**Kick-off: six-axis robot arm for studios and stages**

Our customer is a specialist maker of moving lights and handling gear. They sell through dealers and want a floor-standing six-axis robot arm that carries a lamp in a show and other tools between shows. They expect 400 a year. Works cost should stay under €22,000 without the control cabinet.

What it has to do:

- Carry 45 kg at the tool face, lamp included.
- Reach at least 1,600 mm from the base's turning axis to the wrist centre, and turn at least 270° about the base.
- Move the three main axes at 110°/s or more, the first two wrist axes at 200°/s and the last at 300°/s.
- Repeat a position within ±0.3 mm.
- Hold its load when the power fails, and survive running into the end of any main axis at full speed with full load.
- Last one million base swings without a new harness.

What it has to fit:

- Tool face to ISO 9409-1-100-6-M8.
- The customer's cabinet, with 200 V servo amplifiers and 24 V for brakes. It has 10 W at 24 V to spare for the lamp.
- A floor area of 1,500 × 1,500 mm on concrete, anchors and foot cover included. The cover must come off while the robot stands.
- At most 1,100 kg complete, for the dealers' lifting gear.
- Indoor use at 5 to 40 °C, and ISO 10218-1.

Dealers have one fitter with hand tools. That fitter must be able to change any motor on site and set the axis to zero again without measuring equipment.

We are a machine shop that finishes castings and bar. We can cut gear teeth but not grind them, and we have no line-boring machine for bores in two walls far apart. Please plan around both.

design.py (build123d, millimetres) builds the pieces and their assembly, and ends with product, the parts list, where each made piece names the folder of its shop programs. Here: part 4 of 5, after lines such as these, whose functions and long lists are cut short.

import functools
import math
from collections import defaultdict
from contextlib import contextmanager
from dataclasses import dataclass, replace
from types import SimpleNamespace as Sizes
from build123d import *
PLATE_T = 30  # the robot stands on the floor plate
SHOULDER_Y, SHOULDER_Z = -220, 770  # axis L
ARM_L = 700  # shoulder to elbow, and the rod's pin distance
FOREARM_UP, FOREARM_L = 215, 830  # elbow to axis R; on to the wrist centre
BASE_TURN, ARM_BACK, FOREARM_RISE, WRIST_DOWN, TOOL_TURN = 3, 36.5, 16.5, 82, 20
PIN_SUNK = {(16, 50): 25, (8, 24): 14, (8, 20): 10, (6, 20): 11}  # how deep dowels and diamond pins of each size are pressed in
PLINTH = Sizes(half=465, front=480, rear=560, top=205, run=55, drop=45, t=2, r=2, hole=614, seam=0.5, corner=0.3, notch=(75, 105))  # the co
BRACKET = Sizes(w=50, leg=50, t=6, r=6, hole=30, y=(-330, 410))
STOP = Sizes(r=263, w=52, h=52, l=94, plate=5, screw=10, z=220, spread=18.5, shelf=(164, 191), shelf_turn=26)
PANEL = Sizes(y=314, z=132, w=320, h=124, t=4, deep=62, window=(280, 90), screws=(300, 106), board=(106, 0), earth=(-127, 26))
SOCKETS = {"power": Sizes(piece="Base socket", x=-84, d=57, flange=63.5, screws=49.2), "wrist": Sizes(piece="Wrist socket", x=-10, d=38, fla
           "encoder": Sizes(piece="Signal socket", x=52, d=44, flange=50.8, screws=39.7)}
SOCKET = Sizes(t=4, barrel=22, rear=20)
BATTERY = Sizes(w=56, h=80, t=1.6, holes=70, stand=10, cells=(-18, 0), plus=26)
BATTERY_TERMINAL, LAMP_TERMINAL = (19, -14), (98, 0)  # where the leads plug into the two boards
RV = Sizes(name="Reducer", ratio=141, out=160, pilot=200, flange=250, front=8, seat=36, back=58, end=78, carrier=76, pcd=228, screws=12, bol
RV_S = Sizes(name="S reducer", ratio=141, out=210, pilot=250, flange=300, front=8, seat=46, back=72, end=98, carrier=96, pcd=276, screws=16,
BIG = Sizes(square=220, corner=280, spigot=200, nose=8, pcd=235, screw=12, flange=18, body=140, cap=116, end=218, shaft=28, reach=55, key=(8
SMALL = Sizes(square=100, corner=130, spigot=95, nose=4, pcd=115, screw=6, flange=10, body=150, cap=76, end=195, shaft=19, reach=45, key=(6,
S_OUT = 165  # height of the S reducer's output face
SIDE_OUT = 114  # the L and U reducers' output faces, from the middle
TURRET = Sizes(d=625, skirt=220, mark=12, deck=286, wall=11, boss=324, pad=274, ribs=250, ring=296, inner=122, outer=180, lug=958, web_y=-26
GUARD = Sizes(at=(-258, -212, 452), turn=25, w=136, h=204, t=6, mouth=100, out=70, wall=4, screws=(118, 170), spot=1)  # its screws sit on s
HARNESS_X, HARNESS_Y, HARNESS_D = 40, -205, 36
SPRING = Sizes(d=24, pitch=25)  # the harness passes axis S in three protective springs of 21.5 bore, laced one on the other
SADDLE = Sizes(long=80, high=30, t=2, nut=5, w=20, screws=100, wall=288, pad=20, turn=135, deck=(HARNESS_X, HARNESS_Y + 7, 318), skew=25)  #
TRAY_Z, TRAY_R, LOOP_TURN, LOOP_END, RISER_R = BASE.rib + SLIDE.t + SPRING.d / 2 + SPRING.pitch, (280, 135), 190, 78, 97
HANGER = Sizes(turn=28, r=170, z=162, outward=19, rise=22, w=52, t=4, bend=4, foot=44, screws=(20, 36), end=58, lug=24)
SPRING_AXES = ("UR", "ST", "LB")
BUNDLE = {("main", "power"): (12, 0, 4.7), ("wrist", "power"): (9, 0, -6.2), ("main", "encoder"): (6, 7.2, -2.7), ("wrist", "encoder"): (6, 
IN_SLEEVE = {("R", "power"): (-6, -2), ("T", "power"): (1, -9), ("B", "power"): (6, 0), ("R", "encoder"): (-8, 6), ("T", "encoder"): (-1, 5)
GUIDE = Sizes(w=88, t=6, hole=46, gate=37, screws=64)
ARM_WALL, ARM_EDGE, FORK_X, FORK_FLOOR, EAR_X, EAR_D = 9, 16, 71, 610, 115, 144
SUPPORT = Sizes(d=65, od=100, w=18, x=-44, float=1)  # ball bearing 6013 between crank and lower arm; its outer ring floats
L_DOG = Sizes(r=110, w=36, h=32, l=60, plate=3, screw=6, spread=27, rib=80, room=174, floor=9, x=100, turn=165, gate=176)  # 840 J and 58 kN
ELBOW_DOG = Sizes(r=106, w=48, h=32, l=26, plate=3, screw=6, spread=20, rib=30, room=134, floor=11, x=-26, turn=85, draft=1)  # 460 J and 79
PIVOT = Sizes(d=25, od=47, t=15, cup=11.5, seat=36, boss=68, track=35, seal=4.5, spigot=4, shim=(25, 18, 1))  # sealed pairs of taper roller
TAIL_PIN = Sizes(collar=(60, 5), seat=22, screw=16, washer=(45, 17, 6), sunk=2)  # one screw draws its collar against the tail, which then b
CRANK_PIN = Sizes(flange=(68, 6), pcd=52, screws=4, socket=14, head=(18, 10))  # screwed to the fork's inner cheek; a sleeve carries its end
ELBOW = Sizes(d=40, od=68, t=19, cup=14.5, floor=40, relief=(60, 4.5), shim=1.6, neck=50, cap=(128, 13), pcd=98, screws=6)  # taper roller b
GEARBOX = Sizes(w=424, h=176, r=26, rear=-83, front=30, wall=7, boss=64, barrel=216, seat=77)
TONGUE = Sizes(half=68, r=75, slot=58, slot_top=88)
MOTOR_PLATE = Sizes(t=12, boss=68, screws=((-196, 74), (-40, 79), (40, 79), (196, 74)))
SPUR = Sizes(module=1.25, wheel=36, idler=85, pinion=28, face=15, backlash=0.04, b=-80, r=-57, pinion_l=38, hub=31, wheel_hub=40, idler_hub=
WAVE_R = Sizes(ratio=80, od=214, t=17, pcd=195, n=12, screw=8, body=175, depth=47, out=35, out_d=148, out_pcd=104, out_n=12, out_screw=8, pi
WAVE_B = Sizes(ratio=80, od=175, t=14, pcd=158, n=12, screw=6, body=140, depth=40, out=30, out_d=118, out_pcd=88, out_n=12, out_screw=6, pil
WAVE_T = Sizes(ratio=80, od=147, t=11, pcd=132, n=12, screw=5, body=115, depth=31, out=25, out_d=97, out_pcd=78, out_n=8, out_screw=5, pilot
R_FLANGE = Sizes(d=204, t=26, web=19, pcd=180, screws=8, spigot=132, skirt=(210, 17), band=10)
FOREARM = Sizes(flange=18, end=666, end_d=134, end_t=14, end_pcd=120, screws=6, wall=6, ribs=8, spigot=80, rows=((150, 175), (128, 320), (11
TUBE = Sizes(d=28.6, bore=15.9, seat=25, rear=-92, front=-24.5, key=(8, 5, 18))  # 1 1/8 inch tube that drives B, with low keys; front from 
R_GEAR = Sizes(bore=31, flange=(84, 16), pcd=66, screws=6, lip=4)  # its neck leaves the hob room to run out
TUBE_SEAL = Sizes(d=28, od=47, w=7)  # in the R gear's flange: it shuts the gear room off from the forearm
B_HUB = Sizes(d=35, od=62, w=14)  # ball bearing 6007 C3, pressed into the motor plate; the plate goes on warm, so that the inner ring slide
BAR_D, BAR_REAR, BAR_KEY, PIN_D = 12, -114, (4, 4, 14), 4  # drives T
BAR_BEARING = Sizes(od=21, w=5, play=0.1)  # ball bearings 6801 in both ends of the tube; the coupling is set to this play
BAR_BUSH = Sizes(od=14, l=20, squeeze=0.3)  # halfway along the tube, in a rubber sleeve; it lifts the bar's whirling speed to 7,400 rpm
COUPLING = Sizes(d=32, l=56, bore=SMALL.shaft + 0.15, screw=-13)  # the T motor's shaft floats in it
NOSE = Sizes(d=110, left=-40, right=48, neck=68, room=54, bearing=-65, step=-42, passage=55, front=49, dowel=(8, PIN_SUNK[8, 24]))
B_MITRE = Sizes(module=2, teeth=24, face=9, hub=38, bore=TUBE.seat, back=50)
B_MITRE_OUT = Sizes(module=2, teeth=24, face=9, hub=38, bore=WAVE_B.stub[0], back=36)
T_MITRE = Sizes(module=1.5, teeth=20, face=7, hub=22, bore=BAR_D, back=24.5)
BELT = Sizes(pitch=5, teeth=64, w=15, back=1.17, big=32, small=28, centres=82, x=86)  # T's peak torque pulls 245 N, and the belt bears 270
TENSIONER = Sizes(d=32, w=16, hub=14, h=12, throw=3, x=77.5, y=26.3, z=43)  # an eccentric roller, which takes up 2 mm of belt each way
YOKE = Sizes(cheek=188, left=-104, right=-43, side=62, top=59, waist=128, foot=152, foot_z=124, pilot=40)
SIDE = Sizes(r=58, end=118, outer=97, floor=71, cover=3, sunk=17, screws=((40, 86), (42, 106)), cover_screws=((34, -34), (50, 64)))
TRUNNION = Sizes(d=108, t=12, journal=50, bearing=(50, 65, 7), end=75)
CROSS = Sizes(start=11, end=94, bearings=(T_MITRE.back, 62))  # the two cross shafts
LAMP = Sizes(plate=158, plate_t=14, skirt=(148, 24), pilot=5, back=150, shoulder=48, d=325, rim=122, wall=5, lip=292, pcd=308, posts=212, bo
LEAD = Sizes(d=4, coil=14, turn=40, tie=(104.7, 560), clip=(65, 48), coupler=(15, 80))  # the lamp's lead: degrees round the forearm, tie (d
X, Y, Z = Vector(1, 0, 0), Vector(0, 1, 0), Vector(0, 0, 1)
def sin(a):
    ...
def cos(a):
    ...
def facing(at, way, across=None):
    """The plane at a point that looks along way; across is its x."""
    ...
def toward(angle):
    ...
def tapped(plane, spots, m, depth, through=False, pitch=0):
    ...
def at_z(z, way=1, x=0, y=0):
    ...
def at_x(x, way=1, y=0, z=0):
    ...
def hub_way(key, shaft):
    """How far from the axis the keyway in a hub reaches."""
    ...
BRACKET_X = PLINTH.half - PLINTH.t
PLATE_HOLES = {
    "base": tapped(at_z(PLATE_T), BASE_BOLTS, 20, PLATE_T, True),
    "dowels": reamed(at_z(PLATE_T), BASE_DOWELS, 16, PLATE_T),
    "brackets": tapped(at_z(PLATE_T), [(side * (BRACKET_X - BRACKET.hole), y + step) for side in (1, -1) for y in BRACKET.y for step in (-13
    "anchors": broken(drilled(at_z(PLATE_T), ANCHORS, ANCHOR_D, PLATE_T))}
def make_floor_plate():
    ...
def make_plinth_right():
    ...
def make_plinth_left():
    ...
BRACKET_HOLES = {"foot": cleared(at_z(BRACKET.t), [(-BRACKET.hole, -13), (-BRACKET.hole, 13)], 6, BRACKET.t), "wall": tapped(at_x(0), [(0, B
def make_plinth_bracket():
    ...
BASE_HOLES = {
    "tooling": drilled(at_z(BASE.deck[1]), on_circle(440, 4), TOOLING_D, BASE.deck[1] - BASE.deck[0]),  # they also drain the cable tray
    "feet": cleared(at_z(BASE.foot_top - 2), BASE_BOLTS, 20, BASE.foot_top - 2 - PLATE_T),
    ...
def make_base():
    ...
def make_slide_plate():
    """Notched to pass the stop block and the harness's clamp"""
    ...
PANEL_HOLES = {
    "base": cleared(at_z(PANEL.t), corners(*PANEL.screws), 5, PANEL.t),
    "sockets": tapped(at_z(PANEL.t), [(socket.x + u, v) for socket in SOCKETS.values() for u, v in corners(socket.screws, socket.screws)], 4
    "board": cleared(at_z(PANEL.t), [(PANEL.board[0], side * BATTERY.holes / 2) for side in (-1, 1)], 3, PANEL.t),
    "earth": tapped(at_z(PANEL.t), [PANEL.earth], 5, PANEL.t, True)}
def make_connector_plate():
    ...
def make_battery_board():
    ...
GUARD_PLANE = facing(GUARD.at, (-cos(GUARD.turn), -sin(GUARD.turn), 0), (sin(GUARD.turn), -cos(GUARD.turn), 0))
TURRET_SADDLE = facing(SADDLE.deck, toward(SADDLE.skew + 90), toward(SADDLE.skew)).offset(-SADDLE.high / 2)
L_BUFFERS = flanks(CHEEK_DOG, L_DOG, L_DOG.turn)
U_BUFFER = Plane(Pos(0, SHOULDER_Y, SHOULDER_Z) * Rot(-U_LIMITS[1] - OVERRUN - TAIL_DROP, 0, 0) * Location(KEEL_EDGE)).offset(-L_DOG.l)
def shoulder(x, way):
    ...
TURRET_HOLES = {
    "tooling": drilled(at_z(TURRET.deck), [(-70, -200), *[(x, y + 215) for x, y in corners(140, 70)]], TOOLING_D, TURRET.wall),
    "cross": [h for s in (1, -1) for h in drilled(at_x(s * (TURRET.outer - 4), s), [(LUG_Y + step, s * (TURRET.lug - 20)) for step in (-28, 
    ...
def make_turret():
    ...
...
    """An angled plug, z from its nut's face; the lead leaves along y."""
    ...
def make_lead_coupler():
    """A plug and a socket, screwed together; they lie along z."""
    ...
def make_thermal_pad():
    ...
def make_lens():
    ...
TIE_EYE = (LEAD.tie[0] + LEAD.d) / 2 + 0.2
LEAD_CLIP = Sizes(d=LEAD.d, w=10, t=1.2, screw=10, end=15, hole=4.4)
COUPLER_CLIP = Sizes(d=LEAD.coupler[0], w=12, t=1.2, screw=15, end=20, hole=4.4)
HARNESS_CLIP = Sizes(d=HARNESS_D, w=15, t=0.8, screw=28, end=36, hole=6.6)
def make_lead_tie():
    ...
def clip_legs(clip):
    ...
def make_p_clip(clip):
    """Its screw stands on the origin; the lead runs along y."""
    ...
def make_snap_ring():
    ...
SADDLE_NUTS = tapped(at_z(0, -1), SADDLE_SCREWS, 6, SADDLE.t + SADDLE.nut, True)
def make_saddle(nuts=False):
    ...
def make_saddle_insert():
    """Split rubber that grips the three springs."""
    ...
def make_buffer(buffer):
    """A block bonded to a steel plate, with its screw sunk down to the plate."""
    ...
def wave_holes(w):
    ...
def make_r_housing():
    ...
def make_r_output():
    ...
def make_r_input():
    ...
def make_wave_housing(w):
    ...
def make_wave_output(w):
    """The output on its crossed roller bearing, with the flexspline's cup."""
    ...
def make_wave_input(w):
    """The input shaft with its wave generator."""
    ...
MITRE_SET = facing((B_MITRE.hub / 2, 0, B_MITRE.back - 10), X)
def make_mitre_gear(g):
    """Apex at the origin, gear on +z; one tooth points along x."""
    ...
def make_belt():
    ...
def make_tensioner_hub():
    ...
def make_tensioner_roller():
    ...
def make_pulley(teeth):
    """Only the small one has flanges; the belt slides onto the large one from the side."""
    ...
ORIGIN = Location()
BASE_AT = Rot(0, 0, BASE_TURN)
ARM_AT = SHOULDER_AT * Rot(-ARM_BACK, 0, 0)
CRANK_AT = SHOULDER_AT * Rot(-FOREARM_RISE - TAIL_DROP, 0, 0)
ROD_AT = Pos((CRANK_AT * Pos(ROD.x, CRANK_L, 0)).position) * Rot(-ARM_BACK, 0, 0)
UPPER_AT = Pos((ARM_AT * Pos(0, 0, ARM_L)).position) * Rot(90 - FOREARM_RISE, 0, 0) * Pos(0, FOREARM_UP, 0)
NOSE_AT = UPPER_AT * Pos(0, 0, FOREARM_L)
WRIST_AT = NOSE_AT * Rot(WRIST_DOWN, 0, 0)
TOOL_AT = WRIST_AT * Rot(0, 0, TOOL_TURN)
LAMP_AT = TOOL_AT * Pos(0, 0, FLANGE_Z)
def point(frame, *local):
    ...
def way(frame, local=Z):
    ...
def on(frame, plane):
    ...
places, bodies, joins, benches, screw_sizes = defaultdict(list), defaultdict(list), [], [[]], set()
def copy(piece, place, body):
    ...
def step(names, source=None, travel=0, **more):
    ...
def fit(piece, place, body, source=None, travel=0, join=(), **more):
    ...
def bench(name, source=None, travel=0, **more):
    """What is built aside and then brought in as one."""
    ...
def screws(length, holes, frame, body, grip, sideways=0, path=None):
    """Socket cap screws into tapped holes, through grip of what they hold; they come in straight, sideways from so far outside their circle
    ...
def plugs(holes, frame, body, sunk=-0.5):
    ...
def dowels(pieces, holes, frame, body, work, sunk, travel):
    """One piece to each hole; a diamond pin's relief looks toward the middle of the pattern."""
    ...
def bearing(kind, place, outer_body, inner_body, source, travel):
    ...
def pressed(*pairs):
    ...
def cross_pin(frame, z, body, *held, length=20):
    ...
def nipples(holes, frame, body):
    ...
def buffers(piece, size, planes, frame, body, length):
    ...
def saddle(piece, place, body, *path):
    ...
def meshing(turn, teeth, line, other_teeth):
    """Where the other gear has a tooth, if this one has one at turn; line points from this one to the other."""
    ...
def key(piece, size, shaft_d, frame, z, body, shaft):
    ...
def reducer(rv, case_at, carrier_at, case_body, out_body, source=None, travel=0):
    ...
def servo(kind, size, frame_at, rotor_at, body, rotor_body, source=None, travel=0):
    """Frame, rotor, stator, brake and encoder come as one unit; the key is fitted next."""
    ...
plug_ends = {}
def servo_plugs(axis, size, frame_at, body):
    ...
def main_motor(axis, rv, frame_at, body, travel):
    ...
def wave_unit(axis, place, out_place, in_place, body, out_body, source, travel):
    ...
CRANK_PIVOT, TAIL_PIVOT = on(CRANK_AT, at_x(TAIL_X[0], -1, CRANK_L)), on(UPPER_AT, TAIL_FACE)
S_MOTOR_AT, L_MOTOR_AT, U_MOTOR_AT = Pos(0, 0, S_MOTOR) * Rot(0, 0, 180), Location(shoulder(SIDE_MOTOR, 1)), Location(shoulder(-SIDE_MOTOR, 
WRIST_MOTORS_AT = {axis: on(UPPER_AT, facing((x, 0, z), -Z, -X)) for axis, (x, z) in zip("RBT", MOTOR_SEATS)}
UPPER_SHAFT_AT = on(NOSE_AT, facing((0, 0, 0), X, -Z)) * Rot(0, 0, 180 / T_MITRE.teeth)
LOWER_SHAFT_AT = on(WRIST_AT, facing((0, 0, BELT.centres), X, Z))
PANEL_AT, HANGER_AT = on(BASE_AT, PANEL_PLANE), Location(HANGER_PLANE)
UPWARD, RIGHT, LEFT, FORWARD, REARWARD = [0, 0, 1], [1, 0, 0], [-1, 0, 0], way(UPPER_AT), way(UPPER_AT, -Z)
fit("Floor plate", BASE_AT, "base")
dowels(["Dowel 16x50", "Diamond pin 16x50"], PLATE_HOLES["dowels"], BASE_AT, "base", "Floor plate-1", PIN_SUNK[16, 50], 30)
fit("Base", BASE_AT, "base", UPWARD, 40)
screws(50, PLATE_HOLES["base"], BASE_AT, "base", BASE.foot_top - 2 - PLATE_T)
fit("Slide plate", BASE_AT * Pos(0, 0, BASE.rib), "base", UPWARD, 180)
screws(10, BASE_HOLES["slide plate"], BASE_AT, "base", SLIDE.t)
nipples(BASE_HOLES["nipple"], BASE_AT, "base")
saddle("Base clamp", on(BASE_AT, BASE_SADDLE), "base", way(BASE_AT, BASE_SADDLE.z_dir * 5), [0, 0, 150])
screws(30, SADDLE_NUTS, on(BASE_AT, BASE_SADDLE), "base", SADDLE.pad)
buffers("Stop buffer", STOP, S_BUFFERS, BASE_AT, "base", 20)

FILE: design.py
with bench("connector panel", way(PANEL_AT), 40):
    fit("Connector plate", PANEL_AT, "base")
    for socket in SOCKETS.values():
        fit(socket.piece, PANEL_AT * Pos(socket.x, 0, PANEL.t), "base", way(PANEL_AT), 30)
    screws(8, PANEL_HOLES["sockets"], PANEL_AT, "base", SOCKET.t)
    for h in PANEL_HOLES["board"]:
        post = PANEL_AT * Pos(h.at.X, h.at.Y, -BATTERY.stand)
        fit("Stand-off", post, "base", way(PANEL_AT, -Z), 10)
        screws(8, tapped(at_z(BATTERY.stand), [(0, 0)], 3, 5), post, "base", PANEL.t)
    BATTERY_AT = on(PANEL_AT, at_z(-BATTERY.stand, -1, *PANEL.board))
    fit("Battery board", BATTERY_AT, "base", way(BATTERY_AT), 10)
    screws(6, tapped(Plane.XY, [(0, side * BATTERY.holes / 2) for side in (-1, 1)], 3, 5), BATTERY_AT, "base", BATTERY.t)
    screws(16, PANEL_HOLES["earth"], PANEL_AT, "base", 0)
    EARTH_AT = on(PANEL_AT, facing((*PANEL.earth, 0), -Z, -Y))
    for k, piece in enumerate(("Washer M5", "Earth terminal", "Lock nut M5")):
        fit(piece, EARTH_AT * Pos(0, 0, k), "base", way(EARTH_AT), 15)
screws(12, BASE_HOLES["panel"], BASE_AT, "base", PANEL.t)
with bench("turret", UPWARD, 150):
    fit("Turret", ORIGIN, "turret")
    reducer(RV_S, Pos(0, 0, S_OUT), BASE_AT * Pos(0, 0, S_OUT), "turret", "base", [0, 0, -1], 110)
    screws(45, TURRET_HOLES["S reducer"], ORIGIN, "turret", RV_S.back - RV_S.seat)
    plugs(TURRET_HOLES["grease"], ORIGIN, "turret")
    buffers("Arm buffer", L_DOG, L_BUFFERS, ORIGIN, "turret", 12)
    fit("Harness hanger", HANGER_AT, "turret", [0, 0, -1], 20)
    screws(16, TURRET_HOLES["hanger"], ORIGIN, "turret", HANGER.t)
    saddle("Base clamp", on(HANGER_AT, HANGER_SADDLE), "turret", way(HANGER_AT, X * 2), [0, 0, -130])
    screws(12, SADDLE_NUTS, on(HANGER_AT, HANGER_SADDLE), "turret", HANGER.t)
screws(120, BASE_HOLES["reducer"], BASE_AT, "base", RV_S.carrier)
saddle("Harness clamp", Location(TURRET_SADDLE), "turret", list(TURRET_SADDLE.z_dir * 20))
screws(12, TURRET_HOLES["saddle"], ORIGIN, "turret", SADDLE.t, path=[list(TURRET_SADDLE.z_dir * 70), [0, 0, 700]])
main_motor("S", RV_S, S_MOTOR_AT, "turret", 100)
screws(40, TURRET_HOLES["S motor"], ORIGIN, "turret", BIG.flange, path=[[0, 0, 700]])
servo_plugs("S", BIG, S_MOTOR_AT, "turret")
buffers("Arm buffer", L_DOG, [U_BUFFER], ORIGIN, "turret", 12)  # it stands over one of the S motor's screws
with bench("harness guide", UPWARD, 20):
    fit("Harness guide", Pos(HARNESS_X, HARNESS_Y, TURRET.web_top), "turret")
    fit("Grommet", Pos(HARNESS_X, HARNESS_Y, TURRET.web_top), "turret", UPWARD, 30)
screws(16, TURRET_HOLES["guide"], ORIGIN, "turret", GUIDE.t)
fit("Cable guard", Location(GUARD_PLANE), "turret", list(GUARD_PLANE.z_dir), 20)
screws(12, TURRET_HOLES["guard"], ORIGIN, "turret", GUARD.t - GUARD.spot)

# ---------------------------------------------------------------- shoulder: axes L and U
with bench("lower arm and crank", [0, -sin(L_DOG.turn), -cos(L_DOG.turn)], 360):
    fit("Lower arm", ARM_AT, "lower arm")
    nipples(tapped(at_x(SIDE_OUT - FOOT_FLOOR, -1), [(0, 0)], 6, FOOT_FLOOR), ARM_AT, "lower arm")
    with bench("crank", LEFT, 50):
        fit("Crank", CRANK_AT, "crank")
        nipples(CRANK_HOLES["nipple"], CRANK_AT, "crank")
        buffers("Elbow buffer", ELBOW_DOG, CRANK_BUFFERS, CRANK_AT, "crank", 12)
        pressed((bearing("6013", on(ARM_AT, at_x(SUPPORT.x)), "lower arm", "crank", RIGHT, 30)[1], "Crank-1"))
for axis, side, body, frame, holes, motor_at in (("L", 1, "lower arm", ARM_AT, ARM_HOLES, L_MOTOR_AT), ("U", -1, "crank", CRANK_AT, CRANK_HOLES, U_MOTOR_AT)):
    reducer(RV, Location(shoulder(side * SIDE_OUT, side)), on(frame, facing((side * SIDE_OUT, 0, 0), X * side, Y * side)), "turret", body, [side, 0, 0], 90)
    screws(100, holes["reducer"], frame, body, RV.carrier)
    screws(45, TURRET_HOLES[f"{axis} reducer"], ORIGIN, "turret", RV.back - RV.seat)
    adapter_at = Location(shoulder(side * TURRET.outer, side))
    with bench(f"{axis} adapter", [side, 0, 0], 30):
        fit("Motor adapter", adapter_at, "turret")
        plugs(ADAPTER_HOLES["grease"], adapter_at, "turret")
    screws(60, TURRET_HOLES[f"{axis} adapter"], ORIGIN, "turret", ADAPTER_T)
    main_motor(axis, RV, motor_at, "turret", 100)
    screws(40, ADAPTER_HOLES["motor"], adapter_at, "turret", BIG.flange)
    servo_plugs(axis, BIG, motor_at, "turret")

# ---------------------------------------------------------------- upper arm: axes R, B and T
with bench("upper arm", way(ARM_AT), 200):
    fit("Elbow casing", UPPER_AT, "upper arm")
    plugs(CASING_HOLES["grease"], UPPER_AT, "upper arm")
    for side in (1, -1):
        pressed((bearing("32008", on(UPPER_AT, at_x(side * ELBOW.floor, side, -FOREARM_UP)), "upper arm", "lower arm", [side, 0, 0], 40)[0], "Elbow casing-1"))
        fit("Elbow seal", on(UPPER_AT, at_x(side * (TONGUE.half - 8), side, -FOREARM_UP)), "upper arm", [side, 0, 0], 15, [("Elbow casing-1", "press")])
    R_UNIT_AT = UPPER_AT * Pos(0, 0, GEARBOX.seat)
    wave_unit("R", R_UNIT_AT, R_UNIT_AT, R_UNIT_AT, "upper arm", "forearm", FORWARD, 100)
    screws(35, CASING_HOLES["reducer"], UPPER_AT, "upper arm", WAVE_R.t)
    with bench("R gear", REARWARD, 130):
        fit("R gear", UPPER_AT * Pos(0, 0, SPUR.r), "R input")
        fit("Tube seal", UPPER_AT * Pos(0, 0, R_INPUT - TUBE_SEAL.w - 1), "R input", FORWARD, 15, [("R gear-1", "press")])
    screws(20, wave_holes(WAVE_R)["input"], R_UNIT_AT, "R input", R_GEAR.flange[1])
    fit("R flange", UPPER_AT * Pos(0, 0, R_OUT), "forearm", FORWARD, 30)
    screws(30, wave_holes(WAVE_R)["output"], R_UNIT_AT, "forearm", R_FLANGE.web)
    fit("Forearm", UPPER_AT, "forearm", FORWARD, 20)
    screws(35, R_FLANGE_HOLES["forearm"], UPPER_AT * Pos(0, 0, R_OUT), "forearm", FOREARM.flange)
    dowels(["Diamond pin 6x20"] * 2, FOREARM_HOLES["dowels"], UPPER_AT, "forearm", "Forearm-1", PIN_SUNK[6, 20], 15)
    fit("Wrist nose", NOSE_AT, "forearm", FORWARD, 20)
    screws(25, FOREARM_HOLES["nose"], UPPER_AT, "forearm", 12, sideways=40)
    plugs(NOSE_HOLES["grease"], NOSE_AT, "forearm")
    dowels(["Diamond pin 8x24"] * 2, NOSE_HOLES["reducer"], NOSE_AT, "forearm", "Wrist nose-1", NOSE.dowel[1], 20)
    with bench("drive shafts", FORWARD, 1020):
        fit("B drive tube", UPPER_AT, "B tube")
        bush_at = UPPER_AT * Pos(0, 0, (TUBE.rear + TUBE_END - BAR_BUSH.l) / 2)  # pushed in, and out again, by a rod with a stop collar
        step([copy("Bar bush", bush_at, "B tube"), copy("Bar bush sleeve", bush_at, "B tube")], FORWARD, 470)
        pressed(("Bar bush sleeve-1", "B drive tube-1"))
        for z, source in ((TUBE.rear, REARWARD), (TUBE_END - BAR_BEARING.w, FORWARD)):
            pressed((bearing("6801", UPPER_AT * Pos(0, 0, z), "B tube", "T bar", source, 15)[0], "B drive tube-1"))
        pressed((bearing("6205", NOSE_AT * Pos(0, 0, NOSE.bearing), "forearm", "B tube", FORWARD, 50)[1], "B drive tube-1"))
        key("Key 8x5x18", TUBE.key, TUBE.seat, UPPER_AT, TUBE_KEYS[1], "B tube", "B drive tube-1")
        driver_at = on(NOSE_AT, facing((0, 0, 0), -Z, X))
        fit("B mitre gear", driver_at, "B tube", FORWARD, 30)
        fit("Set screw M5x5", on(driver_at, MITRE_SET.offset(hub_way(TUBE.key, TUBE.seat) - 0.3 + 5 - B_MITRE.hub / 2)), "B tube", RIGHT, 10)
        with bench("T bar", FORWARD, 950):
            fit("T drive bar", UPPER_AT, "T bar")
            cross_pin(driver_at, MITRE_PIN, "T bar", "T drive bar-1", fit("T mitre gear", driver_at, "T bar", FORWARD, 20))
    for h in NOSE_HOLES["lock"]:
        fit("Set screw M5x10", on(NOSE_AT, facing(h.at + h.way * 4.5, -h.way)), "forearm", way(NOSE_AT, -h.way), 20)
    fit("Nose cap", NOSE_AT * Pos(0, 0, NOSE_CAP), "forearm", FORWARD, 15, [("Wrist nose-1", "press")])
    key("Key 8x5x18", TUBE.key, TUBE.seat, UPPER_AT, TUBE_KEYS[0], "B tube", "B drive tube-1")
    key("Key 4x4x14", BAR_KEY, BAR_D, UPPER_AT, BAR_KEY_Z, "T bar", "T drive bar-1")
    fit("B gear", UPPER_AT * Pos(0, 0, SPUR.b), "B gear", REARWARD, 70)
    COUPLING_AT = UPPER_AT * Pos(0, 0, COUPLING_FRONT)
    fit("T coupling", COUPLING_AT, "T bar", REARWARD, 30)  # slid up to a feeler on the rear bearing, and fixed there
    fit("Set screw M5x8", on(COUPLING_AT, facing((hub_way(BAR_KEY, BAR_D) - 0.3 + 8, 0, COUPLING.screw), X)), "T bar", RIGHT, 12)
    dowels(["Dowel 6x20", "Diamond pin 6x20"], CASING_HOLES["dowels"], UPPER_AT, "upper arm", "Elbow casing-1", PIN_SUNK[6, 20], 15)
    idler_at, pinion_at = {}, {}
    for axis, (x, y), (motor_x, _), z, up in zip("RB", IDLERS, MOTOR_SEATS, (SPUR.r + SPUR.face, SPUR.b), (-Z, Z)):
        turn = meshing(0, SPUR.wheel, math.degrees(math.atan2(y, x)), SPUR.idler)
        idler_at[axis] = on(UPPER_AT, facing((x, y, z), up, toward(turn)))
        pinion_at[axis] = on(UPPER_AT, facing((motor_x, 0, z), up, toward(meshing(turn, SPUR.idler, math.degrees(math.atan2(-y, motor_x - x)), SPUR.pinion))))
    with bench("motor plate", REARWARD, 90):
        fit("Motor plate", UPPER_AT, "upper arm")
        pressed(*zip(bearing("6007", UPPER_AT * Pos(0, 0, GEARBOX.rear - B_HUB.w), "upper arm", "B gear", FORWARD, 20), ("Motor plate-1", "B gear-1")))
        for axis, (x, y) in zip("RB", IDLERS):
            stud_at, body = UPPER_AT * Pos(x, y, GEARBOX.rear), f"{axis} idler"
            fit("Idler stud", stud_at, "upper arm", FORWARD, 10)
            screws(16, STUD_HOLES["plate"], stud_at, "upper arm", MOTOR_PLATE.t - STUD_SUNK + STUD_FOOT)
            with bench(body, FORWARD, 50):
                gear = fit("Idler gear", idler_at[axis], body)
                for z, source in ((STUD_STEP, REARWARD), (STUD_STEP + SPUR.pinion_l - 8, FORWARD)):
                    pressed((bearing("6001", stud_at * Pos(0, 0, z), body, "upper arm", source, 15)[0], gear))
            fit("Large washer M5", stud_at * Pos(0, 0, STUD_END), "upper arm", FORWARD, 10)
            screws(8, STUD_HOLES["washer"], stud_at, "upper arm", 1)
    screws(20, CASING_HOLES["plate"], UPPER_AT, "upper arm", MOTOR_PLATE.t - 2)
    for axis in "RB":  # each pinion passes through its motor's register, so a motor is changed from outside
        with bench(f"{axis} motor", REARWARD, 70):
            rotor_at, body = Location(Plane(WRIST_MOTORS_AT[axis].position, way(pinion_at[axis], X), REARWARD)), f"{axis} rotor"
            rotor = servo("Wrist", SMALL, WRIST_MOTORS_AT[axis], rotor_at, "upper arm", body)[1]
            key("Key 6x6x25", SMALL.key, SMALL.shaft, rotor_at, -SMALL.key_at, body, rotor)
            fit("Wrist pinion", pinion_at[axis], body, FORWARD, 40)
            fit("Set screw M5x5", on(pinion_at[axis], PINION_SET.offset(5 - (SPUR.hub - SMALL.shaft) / 2)), body, way(pinion_at[axis], Y), 15)
        screws(20, MOTOR_PLATE_HOLES[axis], UPPER_AT, "upper arm", SMALL.flange)
    with bench("T motor", REARWARD, 60):
        rotor_at = WRIST_MOTORS_AT["T"] * Rot(0, 0, 180)
        key("Key 6x6x25", SMALL.key, SMALL.shaft, rotor_at, -SMALL.key_at, "T bar", servo("Wrist", SMALL, WRIST_MOTORS_AT["T"], rotor_at, "upper arm", "T bar")[1])
    screws(20, MOTOR_PLATE_HOLES["T"], UPPER_AT, "upper arm", SMALL.flange)
    for axis in "TRB":
        servo_plugs(axis, SMALL, WRIST_MOTORS_AT[axis], "upper arm")

    with bench("yoke", LEFT, 140):
        fit("Wrist yoke", WRIST_AT, "wrist")
        plugs(YOKE_HOLES["grease"], WRIST_AT, "wrist", 6)  # below the sloping flank, where the wall is full
        seat = at_x(B_SEAT - WAVE_B.t)
        B_UNIT_AT, B_OUT_AT = on(WRIST_AT, seat) * Rot(0, 0, 15), on(NOSE_AT, seat)
        driven_at = on(NOSE_AT, facing((0, 0, 0), -X, -Z)) * Rot(0, 0, 180 / B_MITRE.teeth)
        with bench("B reducer", LEFT, 100):
            wave_unit("B", B_UNIT_AT, B_OUT_AT, on(driven_at, at_z(WAVE_B.t - B_SEAT, -1)), "wrist", "forearm", None, 0)
            gear = fit("B input mitre gear", driven_at, "B input", RIGHT, 20)
            cross_pin(driven_at, B_MITRE_OUT.back - 5, "B input", "B reducer input-1", gear, length=30)
        screws(25, YOKE_HOLES["B reducer"], WRIST_AT, "wrist", WAVE_B.t)
        RING_AT = on(B_UNIT_AT, at_z(-WAVE_B.depth, -1))
        fit("Ring cover", RING_AT, "wrist", LEFT, 20)
        screws(16, wave_holes(WAVE_B)["cover"], B_UNIT_AT, "wrist", RING_T - 5)
        T_UNIT_AT, T_OUT_AT = WRIST_AT * Pos(0, 0, T_SEAT), TOOL_AT * Pos(0, 0, T_SEAT)
        driven_at = WRIST_AT * Pos(0, 0, BELT.centres) * Rot(0, 0, 180 / T_MITRE.teeth)
        with bench("T reducer", way(WRIST_AT), 60):
            wave_unit("T", T_UNIT_AT, T_OUT_AT, driven_at * Pos(0, 0, T_SEAT - BELT.centres), "wrist", "flange", None, 0)
            cross_pin(driven_at, MITRE_PIN, "T input", "T reducer input-1", fit("T mitre gear", driven_at, "T input", way(WRIST_AT, -Z), 20))
        screws(20, YOKE_HOLES["T reducer"], WRIST_AT, "wrist", WAVE_T.t)
        TOOL_FLANGE_AT = T_OUT_AT * Pos(0, 0, WAVE_T.out)
        fit("Tool flange", TOOL_FLANGE_AT, "flange", way(WRIST_AT), 15)
        screws(12, wave_holes(WAVE_T)["output"], T_OUT_AT, "flange", TOOL_T - 6)

    def cross_shaft(frame, body, holder_body, holder, pulley):
        """Two bearings in their holder, the shaft with its pulley, then the mitre gear."""
        rings = [bearing("6001", frame * Pos(0, 0, x), holder_body, body, source, 15) for x, source in zip(CROSS.bearings, (LEFT, RIGHT))]
        with bench(body, RIGHT, 80):
            shaft = fit("Cross shaft", frame, body)
            cross_pin(frame, PULLEY_PIN, body, shaft, fit(pulley, frame, body, RIGHT, 30))
        cross_pin(frame, MITRE_PIN, body, shaft, fit("T mitre gear", frame, body, LEFT, 20))
        pressed(*[(outer, holder) for outer, _ in rings])

    with bench("trunnion", RIGHT, 60):
        fit("Trunnion", on(NOSE_AT, at_x(0)), "forearm")
        pressed((bearing("6810", on(NOSE_AT, at_x(YOKE.side + 0.5)), "wrist", "forearm", RIGHT, 15)[1], "Trunnion-1"))
        fit("Snap ring", on(NOSE_AT, at_x(RING_GROOVE)), "forearm", RIGHT, 10, [("Trunnion-1", "snap")])
        cross_shaft(UPPER_SHAFT_AT, "T upper shaft", "forearm", "Trunnion-1", "Large pulley")
    screws(100, tapped(at_x(NOSE.left), NOSE_BOLTS, 6, 9), NOSE_AT, "forearm", TRUNNION_FACE - 8 - NOSE.left)
    with bench("side case", RIGHT, 70):
        fit("Side case", WRIST_AT, "wrist")
        cross_shaft(LOWER_SHAFT_AT, "T lower shaft", "wrist", "Side case-1", "Small pulley")
    screws(30, YOKE_HOLES["side"], WRIST_AT, "wrist", SIDE.outer - YOKE.side - SIDE.sunk)
    fit("Belt", on(WRIST_AT, facing((BELT.x, 0, 0), X, Z)), "wrist", in_place="wound")  # hooked slack over the small pulley, then slid onto the large one
    TENSIONER_AT = on(WRIST_AT, facing((TENSIONER.x, TENSIONER.y, TENSIONER.z), X, Z))
    step([copy("Belt tensioner hub", TENSIONER_AT, "wrist"), copy("Belt tensioner roller", TENSIONER_AT, "tensioner")], RIGHT, 25)
    screws(20, SIDE_HOLES["tensioner"], WRIST_AT, "wrist", TENSIONER.h)
    fit("Side cover", on(WRIST_AT, at_x(SIDE.outer)), "wrist", RIGHT, 10)
    *plain, clipped = sorted(SIDE_HOLES["cover"], key=lambda h: (-h.at.Z, -h.at.Y))
    screws(10, plain, WRIST_AT, "wrist", SIDE.cover)

# ---------------------------------------------------------------- elbow and rod
for side, holes in ((1, "right pin"), (-1, "left pin")):
    pin_at = on(ARM_AT, ear(side * ELBOW_CAP_X, side))
    with bench(f"elbow's {holes}", [side, 0, 0], 90):
        fit("Elbow pin", pin_at, "lower arm")
        fit("Elbow shim", pin_at * Pos(0, 0, -ELBOW.shim), "lower arm", [-side, 0, 0], 90)
        nipples(ELBOW_PIN_HOLES["nipple"], pin_at, "lower arm")
    screws(25, ARM_HOLES[holes], ARM_AT, "lower arm", ELBOW.shim + ELBOW.cap[1] - 8)
fit("Rod pin", TAIL_PIVOT, "upper arm", LEFT, 40)
fit("Heavy washer M16", on(UPPER_AT, TAIL_BACK), "upper arm", RIGHT, 10)
screws(45, ROD_PIN_HOLES["tail"], TAIL_PIVOT, "upper arm", TAIL_GRIP + TAIL_PIN.washer[2])
with bench("rod", LEFT, 60, turn={"at": point(TAIL_PIVOT, 0, 0, 0), "axis": RIGHT, "angle": 10}):  # slid onto the tail's pin, then swung into the crank's fork
    fit("Rod", ROD_AT, "rod")
    nipples(ROD_HOLES["nipple"], ROD_AT, "rod")
    for z, body in ((0, "crank"), (ARM_L, "upper arm")):
        for side in (1, -1):  # the seals keep the cones in their cups until the pin comes
            pressed((bearing("32005", on(ROD_AT, at_x(side * ROD_LAND, side, 0, z)), "rod", body, [side, 0, 0], 30)[0], "Rod-1"))
            fit("Rod seal", on(ROD_AT, at_x(side * (ROD_FACE - PIVOT.seal), side, 0, z)), "rod", [side, 0, 0], 10, [("Rod-1", "press")])
fit("Crank pin", CRANK_PIVOT, "crank", RIGHT, 90)
screws(20, CRANK_HOLES["pin"], CRANK_AT, "crank", CRANK_PIN.flange[1])

for cap, frame, body, holes, grip in (("Crank sleeve", CRANK_PIVOT, "crank", CRANK_PIN_HOLES["sleeve"], SLEEVE_HEAD - CRANK_PIN.socket), ("Rod cap", TAIL_PIVOT, "upper arm", ROD_PIN_HOLES["cap"], ROD_CAP_T - PIVOT.spigot)):
    with bench(cap.lower(), LEFT, 40):
        fit(cap, frame * Pos(0, 0, PIVOT_OUT), body)
        fit("Rod shim", frame * Pos(holes[0].at), body, RIGHT, 20)
    screws(25, holes, frame, body, grip)

# ---------------------------------------------------------------- lamp, leads and plinth
with bench("lamp plate", way(LAMP_AT), 30):  # its pin leaves with it, so that the tool face's dowel hole is free for other tools
    fit("Lamp plate", LAMP_AT, "flange")
    dowels(["Diamond pin 8x20"], LAMP_PLATE_HOLES["dowel"], LAMP_AT, "flange", "Lamp plate-1", PIN_SUNK[8, 20], 15)
screws(16, TOOL_HOLES["tool"], TOOL_FLANGE_AT, "flange", LAMP.plate_t - 8.5)
LAMP_PLUG_AT = on(LAMP_AT, LAMP_INLET.offset(LAMP_PLUG.foot))
with bench("lamp housing", way(LAMP_AT), 15):
    fit("Lamp housing", LAMP_AT, "flange")
    fit("Lamp socket", on(LAMP_AT, LAMP_INLET), "flange", way(LAMP_AT, -Z), 12)
screws(20, LAMP_PLATE_HOLES["lamp"], LAMP_AT, "flange", LAMP_FLOOR - LAMP.plate_t)
fit("Lamp plug", LAMP_PLUG_AT, "flange", way(LAMP_PLUG_AT), 12)
LAMP_BOARD_AT = LAMP_AT * Pos(0, 0, LAMP.board_z)
fit("Heat spreader", LAMP_AT * Pos(0, 0, POST_TOP), "flange", way(LAMP_AT), 30)
fit("Thermal pad", LAMP_BOARD_AT * Pos(0, 0, -LAMP.pad), "flange", way(LAMP_AT), 30, [("Heat spreader-1", "glue")])
with bench("lamp board", way(LAMP_AT), 30):
    fit("Lamp board", LAMP_BOARD_AT, "flange")
    for x, y in LEDS:
        fit("Lens", LAMP_BOARD_AT * Pos(x, y, 1.6), "flange", way(LAMP_AT), 10, [("Lamp board-1", "glue")])
screws(16, LAMP_HOLES["board"], LAMP_AT, "flange", LAMP.spreader + LAMP.pad + 1.6)
fit("Lens plate", LAMP_AT * Pos(0, 0, LAMP.rim), "flange", way(LAMP_AT), 30)
fit("Lamp dome", LAMP_AT * Pos(0, 0, LAMP.rim + LAMP.mask_t), "flange", way(LAMP_AT), 40)
screws(12, LAMP_HOLES["dome"], LAMP_AT, "flange", LAMP.dome_t + LAMP.mask_t)
LEAD_AT = UPPER_AT * Rot(0, 0, LEAD.turn)
COUPLER_CLIP_AT, LEAD_CLIP_AT = on(UPPER_AT, BARREL_CLIP), on(WRIST_AT, facing(clipped.at + X * SIDE.cover, X, -Y))
COUPLER_AT = on(COUPLER_CLIP_AT, facing((-COUPLER_CLIP.screw, 0, COUPLER_CLIP.d / 2 + COUPLER_CLIP.t), Y))
with bench("lead coupler", way(COUPLER_CLIP_AT), 20):
    fit("Lead coupler", COUPLER_AT, "upper arm")
    fit("Coupler clip", COUPLER_CLIP_AT, "upper arm", way(COUPLER_AT), 50, [("Lead coupler-1", "clamp")])
screws(10, CASING_HOLES["clip"], UPPER_AT, "upper arm", clip_legs(COUPLER_CLIP))
fit("Lead clip", LEAD_CLIP_AT, "wrist", way(LEAD_CLIP_AT), 10)
screws(12, [clipped], WRIST_AT, "wrist", SIDE.cover + clip_legs(LEAD_CLIP))
TAIL_CLIP_AT = on(UPPER_AT, TAIL_CLIP_PLANE)
fit("Harness clip", TAIL_CLIP_AT, "upper arm", RIGHT, 20)
screws(12, CASING_HOLES["harness"], UPPER_AT, "upper arm", clip_legs(HARNESS_CLIP))
fit("Lead tie", LEAD_AT * Pos(0, 0, LEAD.tie[1]), "forearm", join=[("Forearm-1", "tie")], in_place="tied")
for lead, socket in SOCKETS.items():
    place = PANEL_AT * Pos(socket.x, 0, PANEL.t + SOCKET.barrel - 12)
    fit(f"Plug {socket.d}", place, "base", way(place), 14)
    plug_ends["base", lead] = place * Pos(0, 0, PLUG_L[socket.d] - 8)
brackets = [BASE_AT * Pos(side * BRACKET_X, y, PLATE_T) * Rot(0, 0, 90 - 90 * side) for side in (1, -1) for y in BRACKET.y]
for place in brackets:
    fit("Plinth bracket", place, "base", UPWARD, 10)
screws(16, PLATE_HOLES["brackets"], BASE_AT, "base", BRACKET.t)
for name, side, pair in (("Plinth right", 1, brackets[:2]), ("Plinth left", -1, brackets[2:])):
    fit(name, BASE_AT, "base", way(BASE_AT, X * side), 480)
    for place in pair:
        screws(8, BRACKET_HOLES["wall"], place, "base", PLINTH.t)


def copies(piece, shape):
    return [place * shape for place in places[piece]]


# ================================================================ cables
cables = []


def via(body, frame, at, heading):
    return body, Vector(point(frame, *at)), Vector(way(frame, Vector(heading).normalized()))


def in_tray(body, r, angle, z, turning, outward=0, rise=0):
    return via(body, BASE_AT if body == "base" else ORIGIN, toward(angle) * r + Z * z, toward(angle + 90) * turning + toward(angle) * outward + Z * rise)


def into(body, place):
    return via(body, place, (0, 0, 0), -Z)


def in_clip(body, place, clip, heading, along=0):
    return via(body, place, (-clip.screw, along, clip.d / 2 + clip.t), Y * heading)


def beside(course, across, u, v):
    """A lead's own way in a bundle: u along across, which is carried from point to point, and v square to it."""
    own, before = [], course[0][2]
    across = (across - before * across.dot(before)).normalized()
    for body, at, heading in course:
        across, before = across - (before + heading) * (across.dot(heading) / (1 + before.dot(heading))), heading
        own.append((body, at + across * u + heading.cross(across) * v, heading))
    return own


def cable(d, finish, course):
    cables.append({"d": d, "finish": finish, "through": [[body, [round(v, 2) for v in at], [round(v, 4) for v in heading]] for body, at, heading in course]})


def rolling_loop(level):
    """The lowest (-1), middle or top spring: from the base's clamp along the wall, back round the pedestal, through the hanger, over the loop and up through the deck."""
    (outer, inner), clamp, lift = TRAY_R, SADDLE.wall - SADDLE.high / 2, level * SPRING.pitch
    z, r = TRAY_Z + lift, (outer - inner) / 2
    turn = via("base", BASE_AT, toward(LOOP_TURN) * (inner + r) + toward(LOOP_TURN + 90) * r + Z * z, -toward(LOOP_TURN))
    gripped, foot = (lift, 0, SADDLE.high / 2), Location(TURRET_SADDLE) * Pos(0, SADDLE.w / 2, 0)
    return [in_tray("base", clamp, SADDLE.turn - 6, z, 1), in_tray("base", clamp, SADDLE.turn + 3, z, 1), in_tray("base", outer, LOOP_TURN, z, 1), turn,
            *[in_tray("turret", inner, angle, z, -1) for angle in (LOOP_TURN + BASE_TURN, (LOOP_TURN + LOOP_END) / 2, LOOP_END)],
            via("turret", on(HANGER_AT, HANGER_SADDLE), gripped, -Y), via("turret", foot, (RISER_R, RISER_R - lift, SADDLE.high / 2), -X),
            via("turret", foot, gripped, -Y), via("turret", foot * Pos(0, -SADDLE.w, 0), gripped, -Y)]


# Each lead is a braid of single high-flex cores of 4 mm at most. The greased springs roll on the slide plate at a radius of three diameters. Their turn travels 47 degrees each way,
# so that seen from the turret it stays between 92 and 310 degrees; in the sector that is left the springs climb, and they cross the loop 12 above it
LOOPS = [rolling_loop(level) for level in (-1, 0, 1)]
# The wrist's leads go on in a sleeve through both pivots of the lower arm, in whose hollow they have their slack, to a clip on the tail
SLEEVE = [*[via("turret", ORIGIN, (HARNESS_X, HARNESS_Y, TURRET.web_top + z), Z) for z in (-30, 30)], via("turret", ORIGIN, (HARNESS_X, SHOULDER_Y - 8, 620), (0, -0.1, 1)),
          via("lower arm", ARM_AT, (HARNESS_X, 0, 10), (0, -0.2, 1)), via("lower arm", ARM_AT, (HARNESS_X, -8, 150), Z), via("lower arm", ARM_AT, (36, 20, 350), (-0.1, 0, 1)),
          via("lower arm", ARM_AT, (0, -18, FORK_FLOOR - 50), (-0.1, -0.1, 1)), *[in_clip("upper arm", TAIL_CLIP_AT, HARNESS_CLIP, 1, along) for along in (-10, 10)]]
TO_S = [via("turret", ORIGIN, *p) for p in (((42, -166, 388), (0.2, 0.7, 0.7)), ((66, -128, 430), (0.55, 0.6, 0.5)), ((90, -70, 453), Y), ((90, 140, 452), Y))]
TO_L = [via("turret", ORIGIN, *p) for p in (((96, -176, 378), (0.9, 0.1, 0.55)), ((140, -188, 406), (1, -0.3, 0.7)), ((188, -208, 470), (0.45, 0, 1)), ((238, -210, 529), (cos(35), 0, sin(35))))]
TO_U = [via("turret", ORIGIN, (-40, -198, 378), (-1, 0.15, 0.1)), via("turret", ORIGIN, (-140, -180, 388), (-1, 0, 0.3)),
        via("turret", Location(GUARD_PLANE), (0, -8, -12), (0, 0.7, 1)), via("turret", Location(GUARD_PLANE), (-6, 70, 34), (-0.1, 1, 0.15))]


def on_upper_arm(*points):
    return [via("upper arm", UPPER_AT, *p) for p in points]


# The lamp's outer lead plugs in at both ends. It is a retractile cord, whose three coiled lengths stretch as R, B and T turn, the last to twice its 300; they are drawn as plain sleeves
COILS = [[via("upper arm", UPPER_AT * Rot(0, 0, 56), (122, 0, 122), (0, 0, 1)), *[via("forearm", LEAD_AT, *p) for p in (((110, 18, 225), (-0.25, -0.15, 1)), ((80, 0, 380), (-0.13, 0, 1)), ((66, 0, 500), (-0.13, 0, 1)))]],
         [via("forearm", LEAD_AT, (66, 0, 608), (0.33, 0, 1)), via("forearm", LEAD_AT, (83, 0, FOREARM.end), (0.3, 0, 1)), via("forearm", NOSE_AT, (103, 72, -80), (0.2, 0.1, 1))],
         [via("wrist", WRIST_AT, *p) for p in (((110, -28, 0), (0.1, -0.4, 1)), ((110, -92, 62), (-0.1, -0.8, 0.6)), ((100, -128, 128), Z), ((104, -80, 176), (0.2, 1, 0)), ((116, -20, 178), Y))]]
TO_COUPLER = [*on_upper_arm(((40, -106, -172), (1, 0.2, 0)), ((79, -64, -152), (0, 1, 0.2)), ((79, 60, -132), (0, 1, 0.2)), ((66, 99, -84), (-0.2, 0, 1))), via("upper arm", COUPLER_AT, (0, 0, 8 - LEAD.coupler[1] / 2), Z)]
LAMP_WAY = [via("upper arm", COUPLER_AT, (0, 0, LEAD.coupler[1] / 2 - 8), Z), *COILS[0], via("forearm", LEAD_AT, (TIE_EYE, 0, LEAD.tie[1] + 2.4), (-0.04, 0, 1)), *COILS[1],
            in_clip("wrist", LEAD_CLIP_AT, LEAD_CLIP, -1), *COILS[2], via("flange", LAMP_PLUG_AT, (0, LAMP_PLUG.l - 8, LAMP_PLUG.elbow), -Y)]
IN_LAMP = [into("flange", on(LAMP_AT, LAMP_INLET.offset(-8))), into("flange", on(LAMP_AT, LAMP_INLET.offset(-26))), via("flange", LAMP_BOARD_AT, (*LAMP_TERMINAL, -7), Z)]
# Each lead's place on its socket, and its way on from the harness to the plug
LEADS = {
    ("S", "power"): ((4, 0), [*TO_S, via("turret", ORIGIN, (46, 250, 410), (-1, 0, -0.95))]),
    ("L", "power"): ((0, 15), TO_L),
    ("U", "power"): ((0, -15), TO_U),
    ("S", "encoder"): ((10, 0), [*beside(TO_S[:2], X, 0, -11), via("turret", ORIGIN, (78, 70, 452), (-0.1, 1, 0)), via("turret", ORIGIN, (62, 160, 425), (-0.6, 0.5, -0.5)), via("turret", ORIGIN, (20, 146, 410), (-0.7, -0.7, 0))]),
    ("L", "encoder"): ((6, 11), [*beside(TO_L, Y, 14, 0), via("turret", ORIGIN, (300, -190, 570), (0.7, -0.1, 0.7)), via("turret", ORIGIN, (342, -210, 630), (0.2, -0.3, 1))]),
    ("U", "encoder"): ((6, -11), [*beside(TO_U, Y, -13, 0), via("turret", ORIGIN, (-300, -256, 580), (-0.5, 0, 1)), via("turret", ORIGIN, (-342, -234, 632), (-0.2, 0.5, 1))]),
    ("R", "power"): ((0, -10), on_upper_arm(((-36, -98, -186), (-1, 0, -0.4)), ((-88, -150, -186), (-0.2, -1, 0.1)), ((-94, -205, -176), (-0.1, -1, 0)), ((-128, -240, -188), (-1, 0, -0.5)), ((-156, -170, -205), (0.05, 1, -0.1)))),
    ("B", "power"): ((0, 10), on_upper_arm(((30, -108, -194), (1, -0.3, -0.4)), ((106, -140, -200), X))),
    ("T", "power"): ((4, 0), on_upper_arm(((-4, -108, -190), (0, -0.3, -1)), ((0, -130, -238), -Z))),
    ("R", "encoder"): ((-6, -11), on_upper_arm(((-36, -100, -200), (-1, 0, -0.4)), ((-84, -150, -200), (-0.2, -1, 0.1)), ((-90, -205, -190), (-0.1, -1, 0)), ((-122, -238, -203), (-1, 0, -0.6)), ((-152, -165, -240), (0.05, 1, -0.4)))),
    ("B", "encoder"): ((-6, 11), on_upper_arm(((40, -118, -210), (0.8, -0.2, -0.6)), ((118, -122, -262), (0.8, 0.4, -0.3)))),
    ("T", "encoder"): ((-10, 0), on_upper_arm(((14, -118, -205), (0.1, -0.3, -1)), ((12, -122, -305), (-0.2, 0.3, -1))))}
SOCKET_BACKS = {lead: PANEL_AT * Pos(socket.x, 0, PANEL.t - SOCKET.rear) for lead, socket in SOCKETS.items()}


def from_socket(axis, lead, spot):
    """A lead's diameter, and its way from its socket through its spring, and for the wrist and the lamp through the sleeve."""
    kind = "main" if axis in "SLU" else "wrist" if axis in "RBT" else axis
    socket, (d, *place) = "wrist" if (kind, lead) == ("wrist", "power") else lead, BUNDLE[kind, lead]
    level = next((k for k, axes in enumerate(SPRING_AXES) if axis in axes), 1)
    past_panel = [via("base", BASE_AT, (SOCKETS[socket].x - 66, 234, TRAY_Z + (level - 1) * SPRING.pitch), -X)] * (socket != "power")
    sleeve = beside(SLEEVE, X, *IN_SLEEVE[axis, lead]) if kind != "main" else []
    return d, [into("base", SOCKET_BACKS[socket] * Pos(spot[0], -spot[1])), *beside(past_panel + LOOPS[level], Z, *place), *sleeve]


for (axis, lead), (spot, onward) in LEADS.items():
    (d, course), wrist = from_socket(axis, lead, spot), axis in "RBT"
    cable(d, "grey rubber" if wrist else "black rubber", [*course, *onward, into("upper arm" if wrist else "turret", plug_ends[axis, lead])])
for course in (from_socket("lamp", "encoder", (0, 0))[1] + TO_COUPLER, LAMP_WAY, IN_LAMP):
    cable(LEAD.d, "white plastic", course)
for coil in COILS:
    cable(LEAD.coil, "white plastic", coil)
cable(4, "green-yellow plastic", [via("base", EARTH_AT, (14, 0, 3.8), X), via("base", EARTH_AT, (30, 0, 3.8), X), via("base", PANEL_AT, (PANEL.earth[0] + 2, -24, -22), -Z),
                                  via("base", PANEL_AT, (PANEL.earth[0] + 14, -16, -42), (1, 0.6, 0)), via("base", SOCKET_BACKS["power"], (-20, -3, 0), Z)])
for loop in LOOPS:
    cable(SPRING.d, "zinc steel", loop)
cable(HARNESS_D, "#b8b8c0 plastic", SLEEVE)
BATTERY_WAY = [via("base", BATTERY_AT, (*BATTERY_TERMINAL, 6), Z), via("base", PANEL_AT, (PANEL.board[0] - 10, 8, -44), -X), via("base", SOCKET_BACKS["encoder"], (16, 0, 0), Z)]
for finish, side in (("red plastic", 1), ("black plastic", -1)):
    cable(1.6, finish, beside(BATTERY_WAY, X, side * 1.25, 0))
# The three leads from the cabinet, as far as they curve behind the plinth
FLOOR_WAY = [via("base", BASE_AT, (0, PLINTH.rear, 90), (0, 1, -0.45)), *[via("base", ORIGIN, (x, y, PLUG_CABLE[SOCKETS["power"].d] / 2), (dx, dy, 0)) for x, y, dx, dy in (
    (-25, 860, 0, 1), (-55, 1130, -0.25, 1), (-85, 1430, 0.1, 1), (30, 1700, 0.8, 1), (300, 1810, 1, 0.1))]]
for (lead, socket), side in zip(SOCKETS.items(), (-1, 0, 1)):
    cable(PLUG_CABLE[socket.d], "black rubber", [via("base", plug_ends["base", lead], (0, 0, 0), Z), *beside(FLOOR_WAY, X, side * 21, 0)])

if __name__ == "__main__":
    assembly = Compound(children=[
        *copies("Floor plate", make_floor_plate()),  # Floor plate
        *copies("Plinth right", make_plinth_right()),  # Plinth right
        *copies("Plinth left", make_plinth_left()),  # Plinth left
        *copies("Plinth bracket", make_plinth_bracket()),  # Plinth bracket
        *copies("Base", make_base()),  # Base
        *copies("Slide plate", make_slide_plate()),  # Slide plate
        *copies("Connector plate", make_connector_plate()),  # Connector plate
        *copies("Battery board", make_battery_board()),  # Battery board
        *copies("Turret", make_turret()),  # Turret
        *copies("Motor adapter", make_motor_adapter()),  # Motor adapter
        *copies("Cable guard", make_cable_guard()),  # Cable guard
        *copies("Harness guide", make_harness_guide()),  # Harness guide
        *copies("Harness hanger", make_harness_hanger()),  # Harness hanger
        *copies("Lower arm", make_lower_arm()),  # Lower arm
        *copies("Crank", make_crank()),  # Crank
        *copies("Rod", make_rod()),  # Rod
        *copies("Rod pin", make_rod_pin()),  # Rod pin
        *copies("Crank pin", make_crank_pin()),  # Crank pin
        *copies("Crank sleeve", make_crank_sleeve()),  # Crank sleeve
        *copies("Rod cap", make_rod_cap()),  # Rod cap
        *copies("Elbow pin", make_elbow_pin()),  # Elbow pin
        *copies("Elbow shim", make_elbow_shim()),  # Elbow shim
        *copies("Elbow casing", make_elbow_casing()),  # Elbow casing
        *copies("Motor plate", make_motor_plate()),  # Motor plate
        *copies("Wrist pinion", make_wrist_pinion()),  # Wrist pinion
        *copies("Idler gear", make_idler_gear()),  # Idler gear
        *copies("Idler stud", make_idler_stud()),  # Idler stud
        *copies("B gear", make_b_gear()),  # B gear
        *copies("R gear", make_r_gear()),  # R gear
        *copies("R flange", make_r_flange()),  # R flange
        *copies("Forearm", make_forearm()),  # Forearm
        *copies("B drive tube", make_b_drive_tube()),  # B drive tube
        *copies("T drive bar", make_t_drive_bar()),  # T drive bar
        *copies("T coupling", make_t_coupling()),  # T coupling
        *copies("Cross shaft", make_cross_shaft()),  # Cross shaft
        *copies("Wrist nose", make_wrist_nose()),  # Wrist nose
        *copies("Wrist yoke", make_wrist_yoke()),  # Wrist yoke
        *copies("Side case", make_side_case()),  # Side case
        *copies("Side cover", make_side_cover()),  # Side cover
        *copies("Trunnion", make_trunnion()),  # Trunnion
        *copies("Ring cover", make_ring_cover()),  # Ring cover
        *copies("Tool flange", make_tool_flange()),  # Tool flange
        *copies("Lamp plate", make_lamp_plate()),  # Lamp plate
        *copies("Lamp housing", make_lamp_housing()),  # Lamp housing
        *copies("Heat spreader", make_heat_spreader()),  # Heat spreader
        *copies("Lamp board", make_lamp_board()),  # Lamp board
        *copies("Lens plate", make_lens_plate()),  # Lens plate
        *copies("Lamp dome", make_lamp_dome()),  # Lamp dome
        *copies("Reducer case", make_rv_case(RV)),  # Reducer case
        *copies("Reducer carrier", make_rv_carrier(RV)),  # Reducer carrier
        *copies("Reducer main bearing", make_rv_bearing(RV)),  # Reducer main bearing
        *copies("Reducer cycloid disc", make_rv_disc(RV)),  # Reducer cycloid disc
        *copies("Reducer crankshaft", make_rv_crankshaft(RV)),  # Reducer crankshaft
        *copies("Reducer input gear", make_rv_input_gear()),  # Reducer input gear
        *copies("S reducer case", make_rv_case(RV_S)),  # S reducer case
        *copies("S reducer carrier", make_rv_carrier(RV_S)),  # S reducer carrier
        *copies("S reducer main bearing", make_rv_bearing(RV_S)),  # S reducer main bearing
        *copies("S reducer cycloid disc", make_rv_disc(RV_S)),  # S reducer cycloid disc
        *copies("S reducer crankshaft", make_rv_crankshaft(RV_S)),  # S reducer crankshaft
        *copies("S reducer input gear", make_rv_input_gear()),  # S reducer input gear
        *copies("Main motor frame", make_servo_frame(BIG)),  # Main motor frame
        *copies("Main motor stator", make_servo_stator(BIG)),  # Main motor stator
        *copies("Main motor rotor", make_servo_rotor(BIG)),  # Main motor rotor
        *copies("Main motor brake", make_servo_brake(BIG)),  # Main motor brake
        *copies("Main motor encoder", make_servo_encoder(BIG)),  # Main motor encoder
        *copies("Wrist motor frame", make_servo_frame(SMALL)),  # Wrist motor frame
        *copies("Wrist motor stator", make_servo_stator(SMALL)),  # Wrist motor stator
        *copies("Wrist motor rotor", make_servo_rotor(SMALL)),  # Wrist motor rotor
        *copies("Wrist motor brake", make_servo_brake(SMALL)),  # Wrist motor brake
        *copies("Wrist motor encoder", make_servo_encoder(SMALL)),  # Wrist motor encoder
        *copies("R reducer housing", make_r_housing()),  # R reducer housing
        *copies("R reducer output", make_r_output()),  # R reducer output
        *copies("R reducer input", make_r_input()),  # R reducer input
        *copies("B reducer housing", make_wave_housing(WAVE_B)),  # B reducer housing
        *copies("B reducer output", make_wave_output(WAVE_B)),  # B reducer output
        *copies("B reducer input", make_wave_input(WAVE_B)),  # B reducer input
        *copies("T reducer housing", make_wave_housing(WAVE_T)),  # T reducer housing
        *copies("T reducer output", make_wave_output(WAVE_T)),  # T reducer output
        *copies("T reducer input", make_wave_input(WAVE_T)),  # T reducer input
        *copies("B mitre gear", make_mitre_gear(B_MITRE)),  # B mitre gear
        *copies("B input mitre gear", make_mitre_gear(B_MITRE_OUT)),  # B input mitre gear
        *copies("T mitre gear", make_mitre_gear(T_MITRE)),  # T mitre gear
        *copies("Large pulley", make_pulley(BELT.big)),  # Large pulley
        *copies("Small pulley", make_pulley(BELT.small)),  # Small pulley
        *copies("Belt", make_belt()),  # Belt
        *copies("Belt tensioner hub", make_tensioner_hub()),  # Belt tensioner hub
        *copies("Belt tensioner roller", make_tensioner_roller()),  # Belt tensioner roller
        *copies("Bearing 6013 outer ring", make_ball_ring(SUPPORT.d, SUPPORT.od, SUPPORT.w, True)),  # Bearing 6013 outer ring
        *copies("Bearing 6013 inner ring", make_ball_ring(SUPPORT.d, SUPPORT.od, SUPPORT.w, False)),  # Bearing 6013 inner ring
        *copies("Bearing 6810 outer ring", make_ball_ring(*TRUNNION.bearing, True)),  # Bearing 6810 outer ring
        *copies("Bearing 6810 inner ring", make_ball_ring(*TRUNNION.bearing, False)),  # Bearing 6810 inner ring
        *copies("Bearing 6205 outer ring", make_plain_ring(25, 52, 15, True)),  # Bearing 6205 outer ring
        *copies("Bearing 6205 inner ring", make_plain_ring(25, 52, 15, False)),  # Bearing 6205 inner ring
        *copies("Bearing 6007 outer ring", make_ball_ring(B_HUB.d, B_HUB.od, B_HUB.w, True)),  # Bearing 6007 outer ring
        *copies("Bearing 6007 inner ring", make_ball_ring(B_HUB.d, B_HUB.od, B_HUB.w, False)),  # Bearing 6007 inner ring
        *copies("Bearing 6001 outer ring", make_plain_ring(12, 28, 8, True)),  # Bearing 6001 outer ring
        *copies("Bearing 6001 inner ring", make_plain_ring(12, 28, 8, False)),  # Bearing 6001 inner ring
        *copies("Bearing 32008 outer ring", make_taper_ring(ELBOW, True)),  # Bearing 32008 outer ring
        *copies("Bearing 32008 inner ring", make_taper_ring(ELBOW, False)),  # Bearing 32008 inner ring
        *copies("Bearing 32005 outer ring", make_taper_ring(PIVOT, True)),  # Bearing 32005 outer ring
        *copies("Bearing 32005 inner ring", make_taper_ring(PIVOT, False)),  # Bearing 32005 inner ring
        *copies("Bearing 6801 outer ring", make_plain_ring(BAR_D, BAR_BEARING.od, BAR_BEARING.w, True)),  # Bearing 6801 outer ring
        *copies("Bearing 6801 inner ring", make_plain_ring(BAR_D, BAR_BEARING.od, BAR_BEARING.w, False)),  # Bearing 6801 inner ring
        *copies("Bar bush", make_bar_bush()),  # Bar bush
        *copies("Bar bush sleeve", make_bar_bush_sleeve()),  # Bar bush sleeve
        *copies("Tube seal", make_shaft_seal(TUBE_SEAL.d, TUBE_SEAL.od, TUBE_SEAL.w)),  # Tube seal
        *copies("Rod seal", make_shaft_seal(PIVOT.track, PIVOT.od, PIVOT.seal)),  # Rod seal
        *copies("Rod shim", make_washer(*PIVOT.shim)),  # Rod shim
        *copies("Elbow seal", make_shaft_seal(ELBOW.neck, ELBOW.od, 8)),  # Elbow seal
        *copies("Nose cap", make_sealing_cap()),  # Nose cap
        *copies("O-ring 195", make_o_ring(RV)),  # O-ring 195
        *copies("O-ring 245", make_o_ring(RV_S)),  # O-ring 245
        *copies("Grommet", make_grommet()),  # Grommet
        *copies("Lamp socket", make_lamp_socket()),  # Lamp socket
        *copies("Lamp plug", make_lamp_plug()),  # Lamp plug
        *copies("Lead coupler", make_lead_coupler()),  # Lead coupler
        *copies("Coupler clip", make_p_clip(COUPLER_CLIP)),  # Coupler clip
        *copies("Thermal pad", make_thermal_pad()),  # Thermal pad
        *copies("Lens", make_lens()),  # Lens
        *copies("Lead clip", make_p_clip(LEAD_CLIP)),  # Lead clip
        *copies("Harness clip", make_p_clip(HARNESS_CLIP)),  # Harness clip
        *copies("Snap ring", make_snap_ring()),  # Snap ring
        *copies("Lead tie", make_lead_tie()),  # Lead tie
        *copies("Base clamp", make_saddle(nuts=True)),  # Base clamp
        *copies("Base clamp insert", make_saddle_insert()),  # Base clamp insert
        *copies("Harness clamp", make_saddle()),  # Harness clamp
        *copies("Harness clamp insert", make_saddle_insert()),  # Harness clamp insert
        *copies("Earth terminal", make_earth_terminal()),  # Earth terminal
        *copies("Stop buffer", make_buffer(STOP)),  # Stop buffer
        *copies("Arm buffer", make_buffer(L_DOG)),  # Arm buffer

        *copies("Elbow buffer", make_buffer(ELBOW_DOG)),  # Elbow buffer
        *copies("Base socket", make_base_socket(SOCKETS["power"])),  # Base socket
        *copies("Wrist socket", make_base_socket(SOCKETS["wrist"])),  # Wrist socket
        *copies("Signal socket", make_base_socket(SOCKETS["encoder"])),  # Signal socket
        *copies("Plug 57", make_plug(57)),  # Plug 57
        *copies("Plug 44", make_plug(44)),  # Plug 44
        *copies("Plug 38", make_plug(38)),  # Plug 38
        *copies("Plug 36", make_plug(36)),  # Plug 36
        *copies("Plug 24", make_plug(24)),  # Plug 24
        *copies("Plug 20", make_plug(20)),  # Plug 20
        *copies("Key 8x7x36", make_key(BIG.key)),  # Key 8x7x36
        *copies("Key 6x6x25", make_key(SMALL.key)),  # Key 6x6x25
        *copies("Key 8x5x18", make_key(TUBE.key)),  # Key 8x5x18
        *copies("Key 4x4x14", make_key(BAR_KEY)),  # Key 4x4x14
        *copies("Spring pin 4x20", make_spring_pin(20)),  # Spring pin 4x20
        *copies("Spring pin 4x30", make_spring_pin(30)),  # Spring pin 4x30
        *copies("Washer M5", make_washer(10, 5.3, 1)),  # Washer M5
        *copies("Large washer M5", make_washer(15, 5.3, 1)),  # Large washer M5
        *copies("Heavy washer M16", make_washer(*TAIL_PIN.washer)),  # Heavy washer M16
        *copies("Lock nut M5", make_lock_nut()),  # Lock nut M5
        *copies("Stand-off", make_standoff()),  # Stand-off
        *copies("Grease nipple", make_grease_nipple()),  # Grease nipple
        *copies("Grease plug", make_set_screw(10, 8, 5)),  # Grease plug
        *copies("Set screw M5x5", make_set_screw(5, 5, 2.5)),  # Set screw M5x5
        *copies("Set screw M5x8", make_set_screw(5, 8, 2.5)),  # Set screw M5x8
        *copies("Set screw M5x10", make_set_screw(5, 10, 2.5)),  # Set screw M5x10
        *copies("Dowel 16x50", make_dowel(16, 50)),  # Dowel 16x50
        *copies("Dowel 6x20", make_dowel(6, 20)),  # Dowel 6x20
        *copies("Diamond pin 16x50", make_diamond_pin(16, 50)),  # Diamond pin 16x50
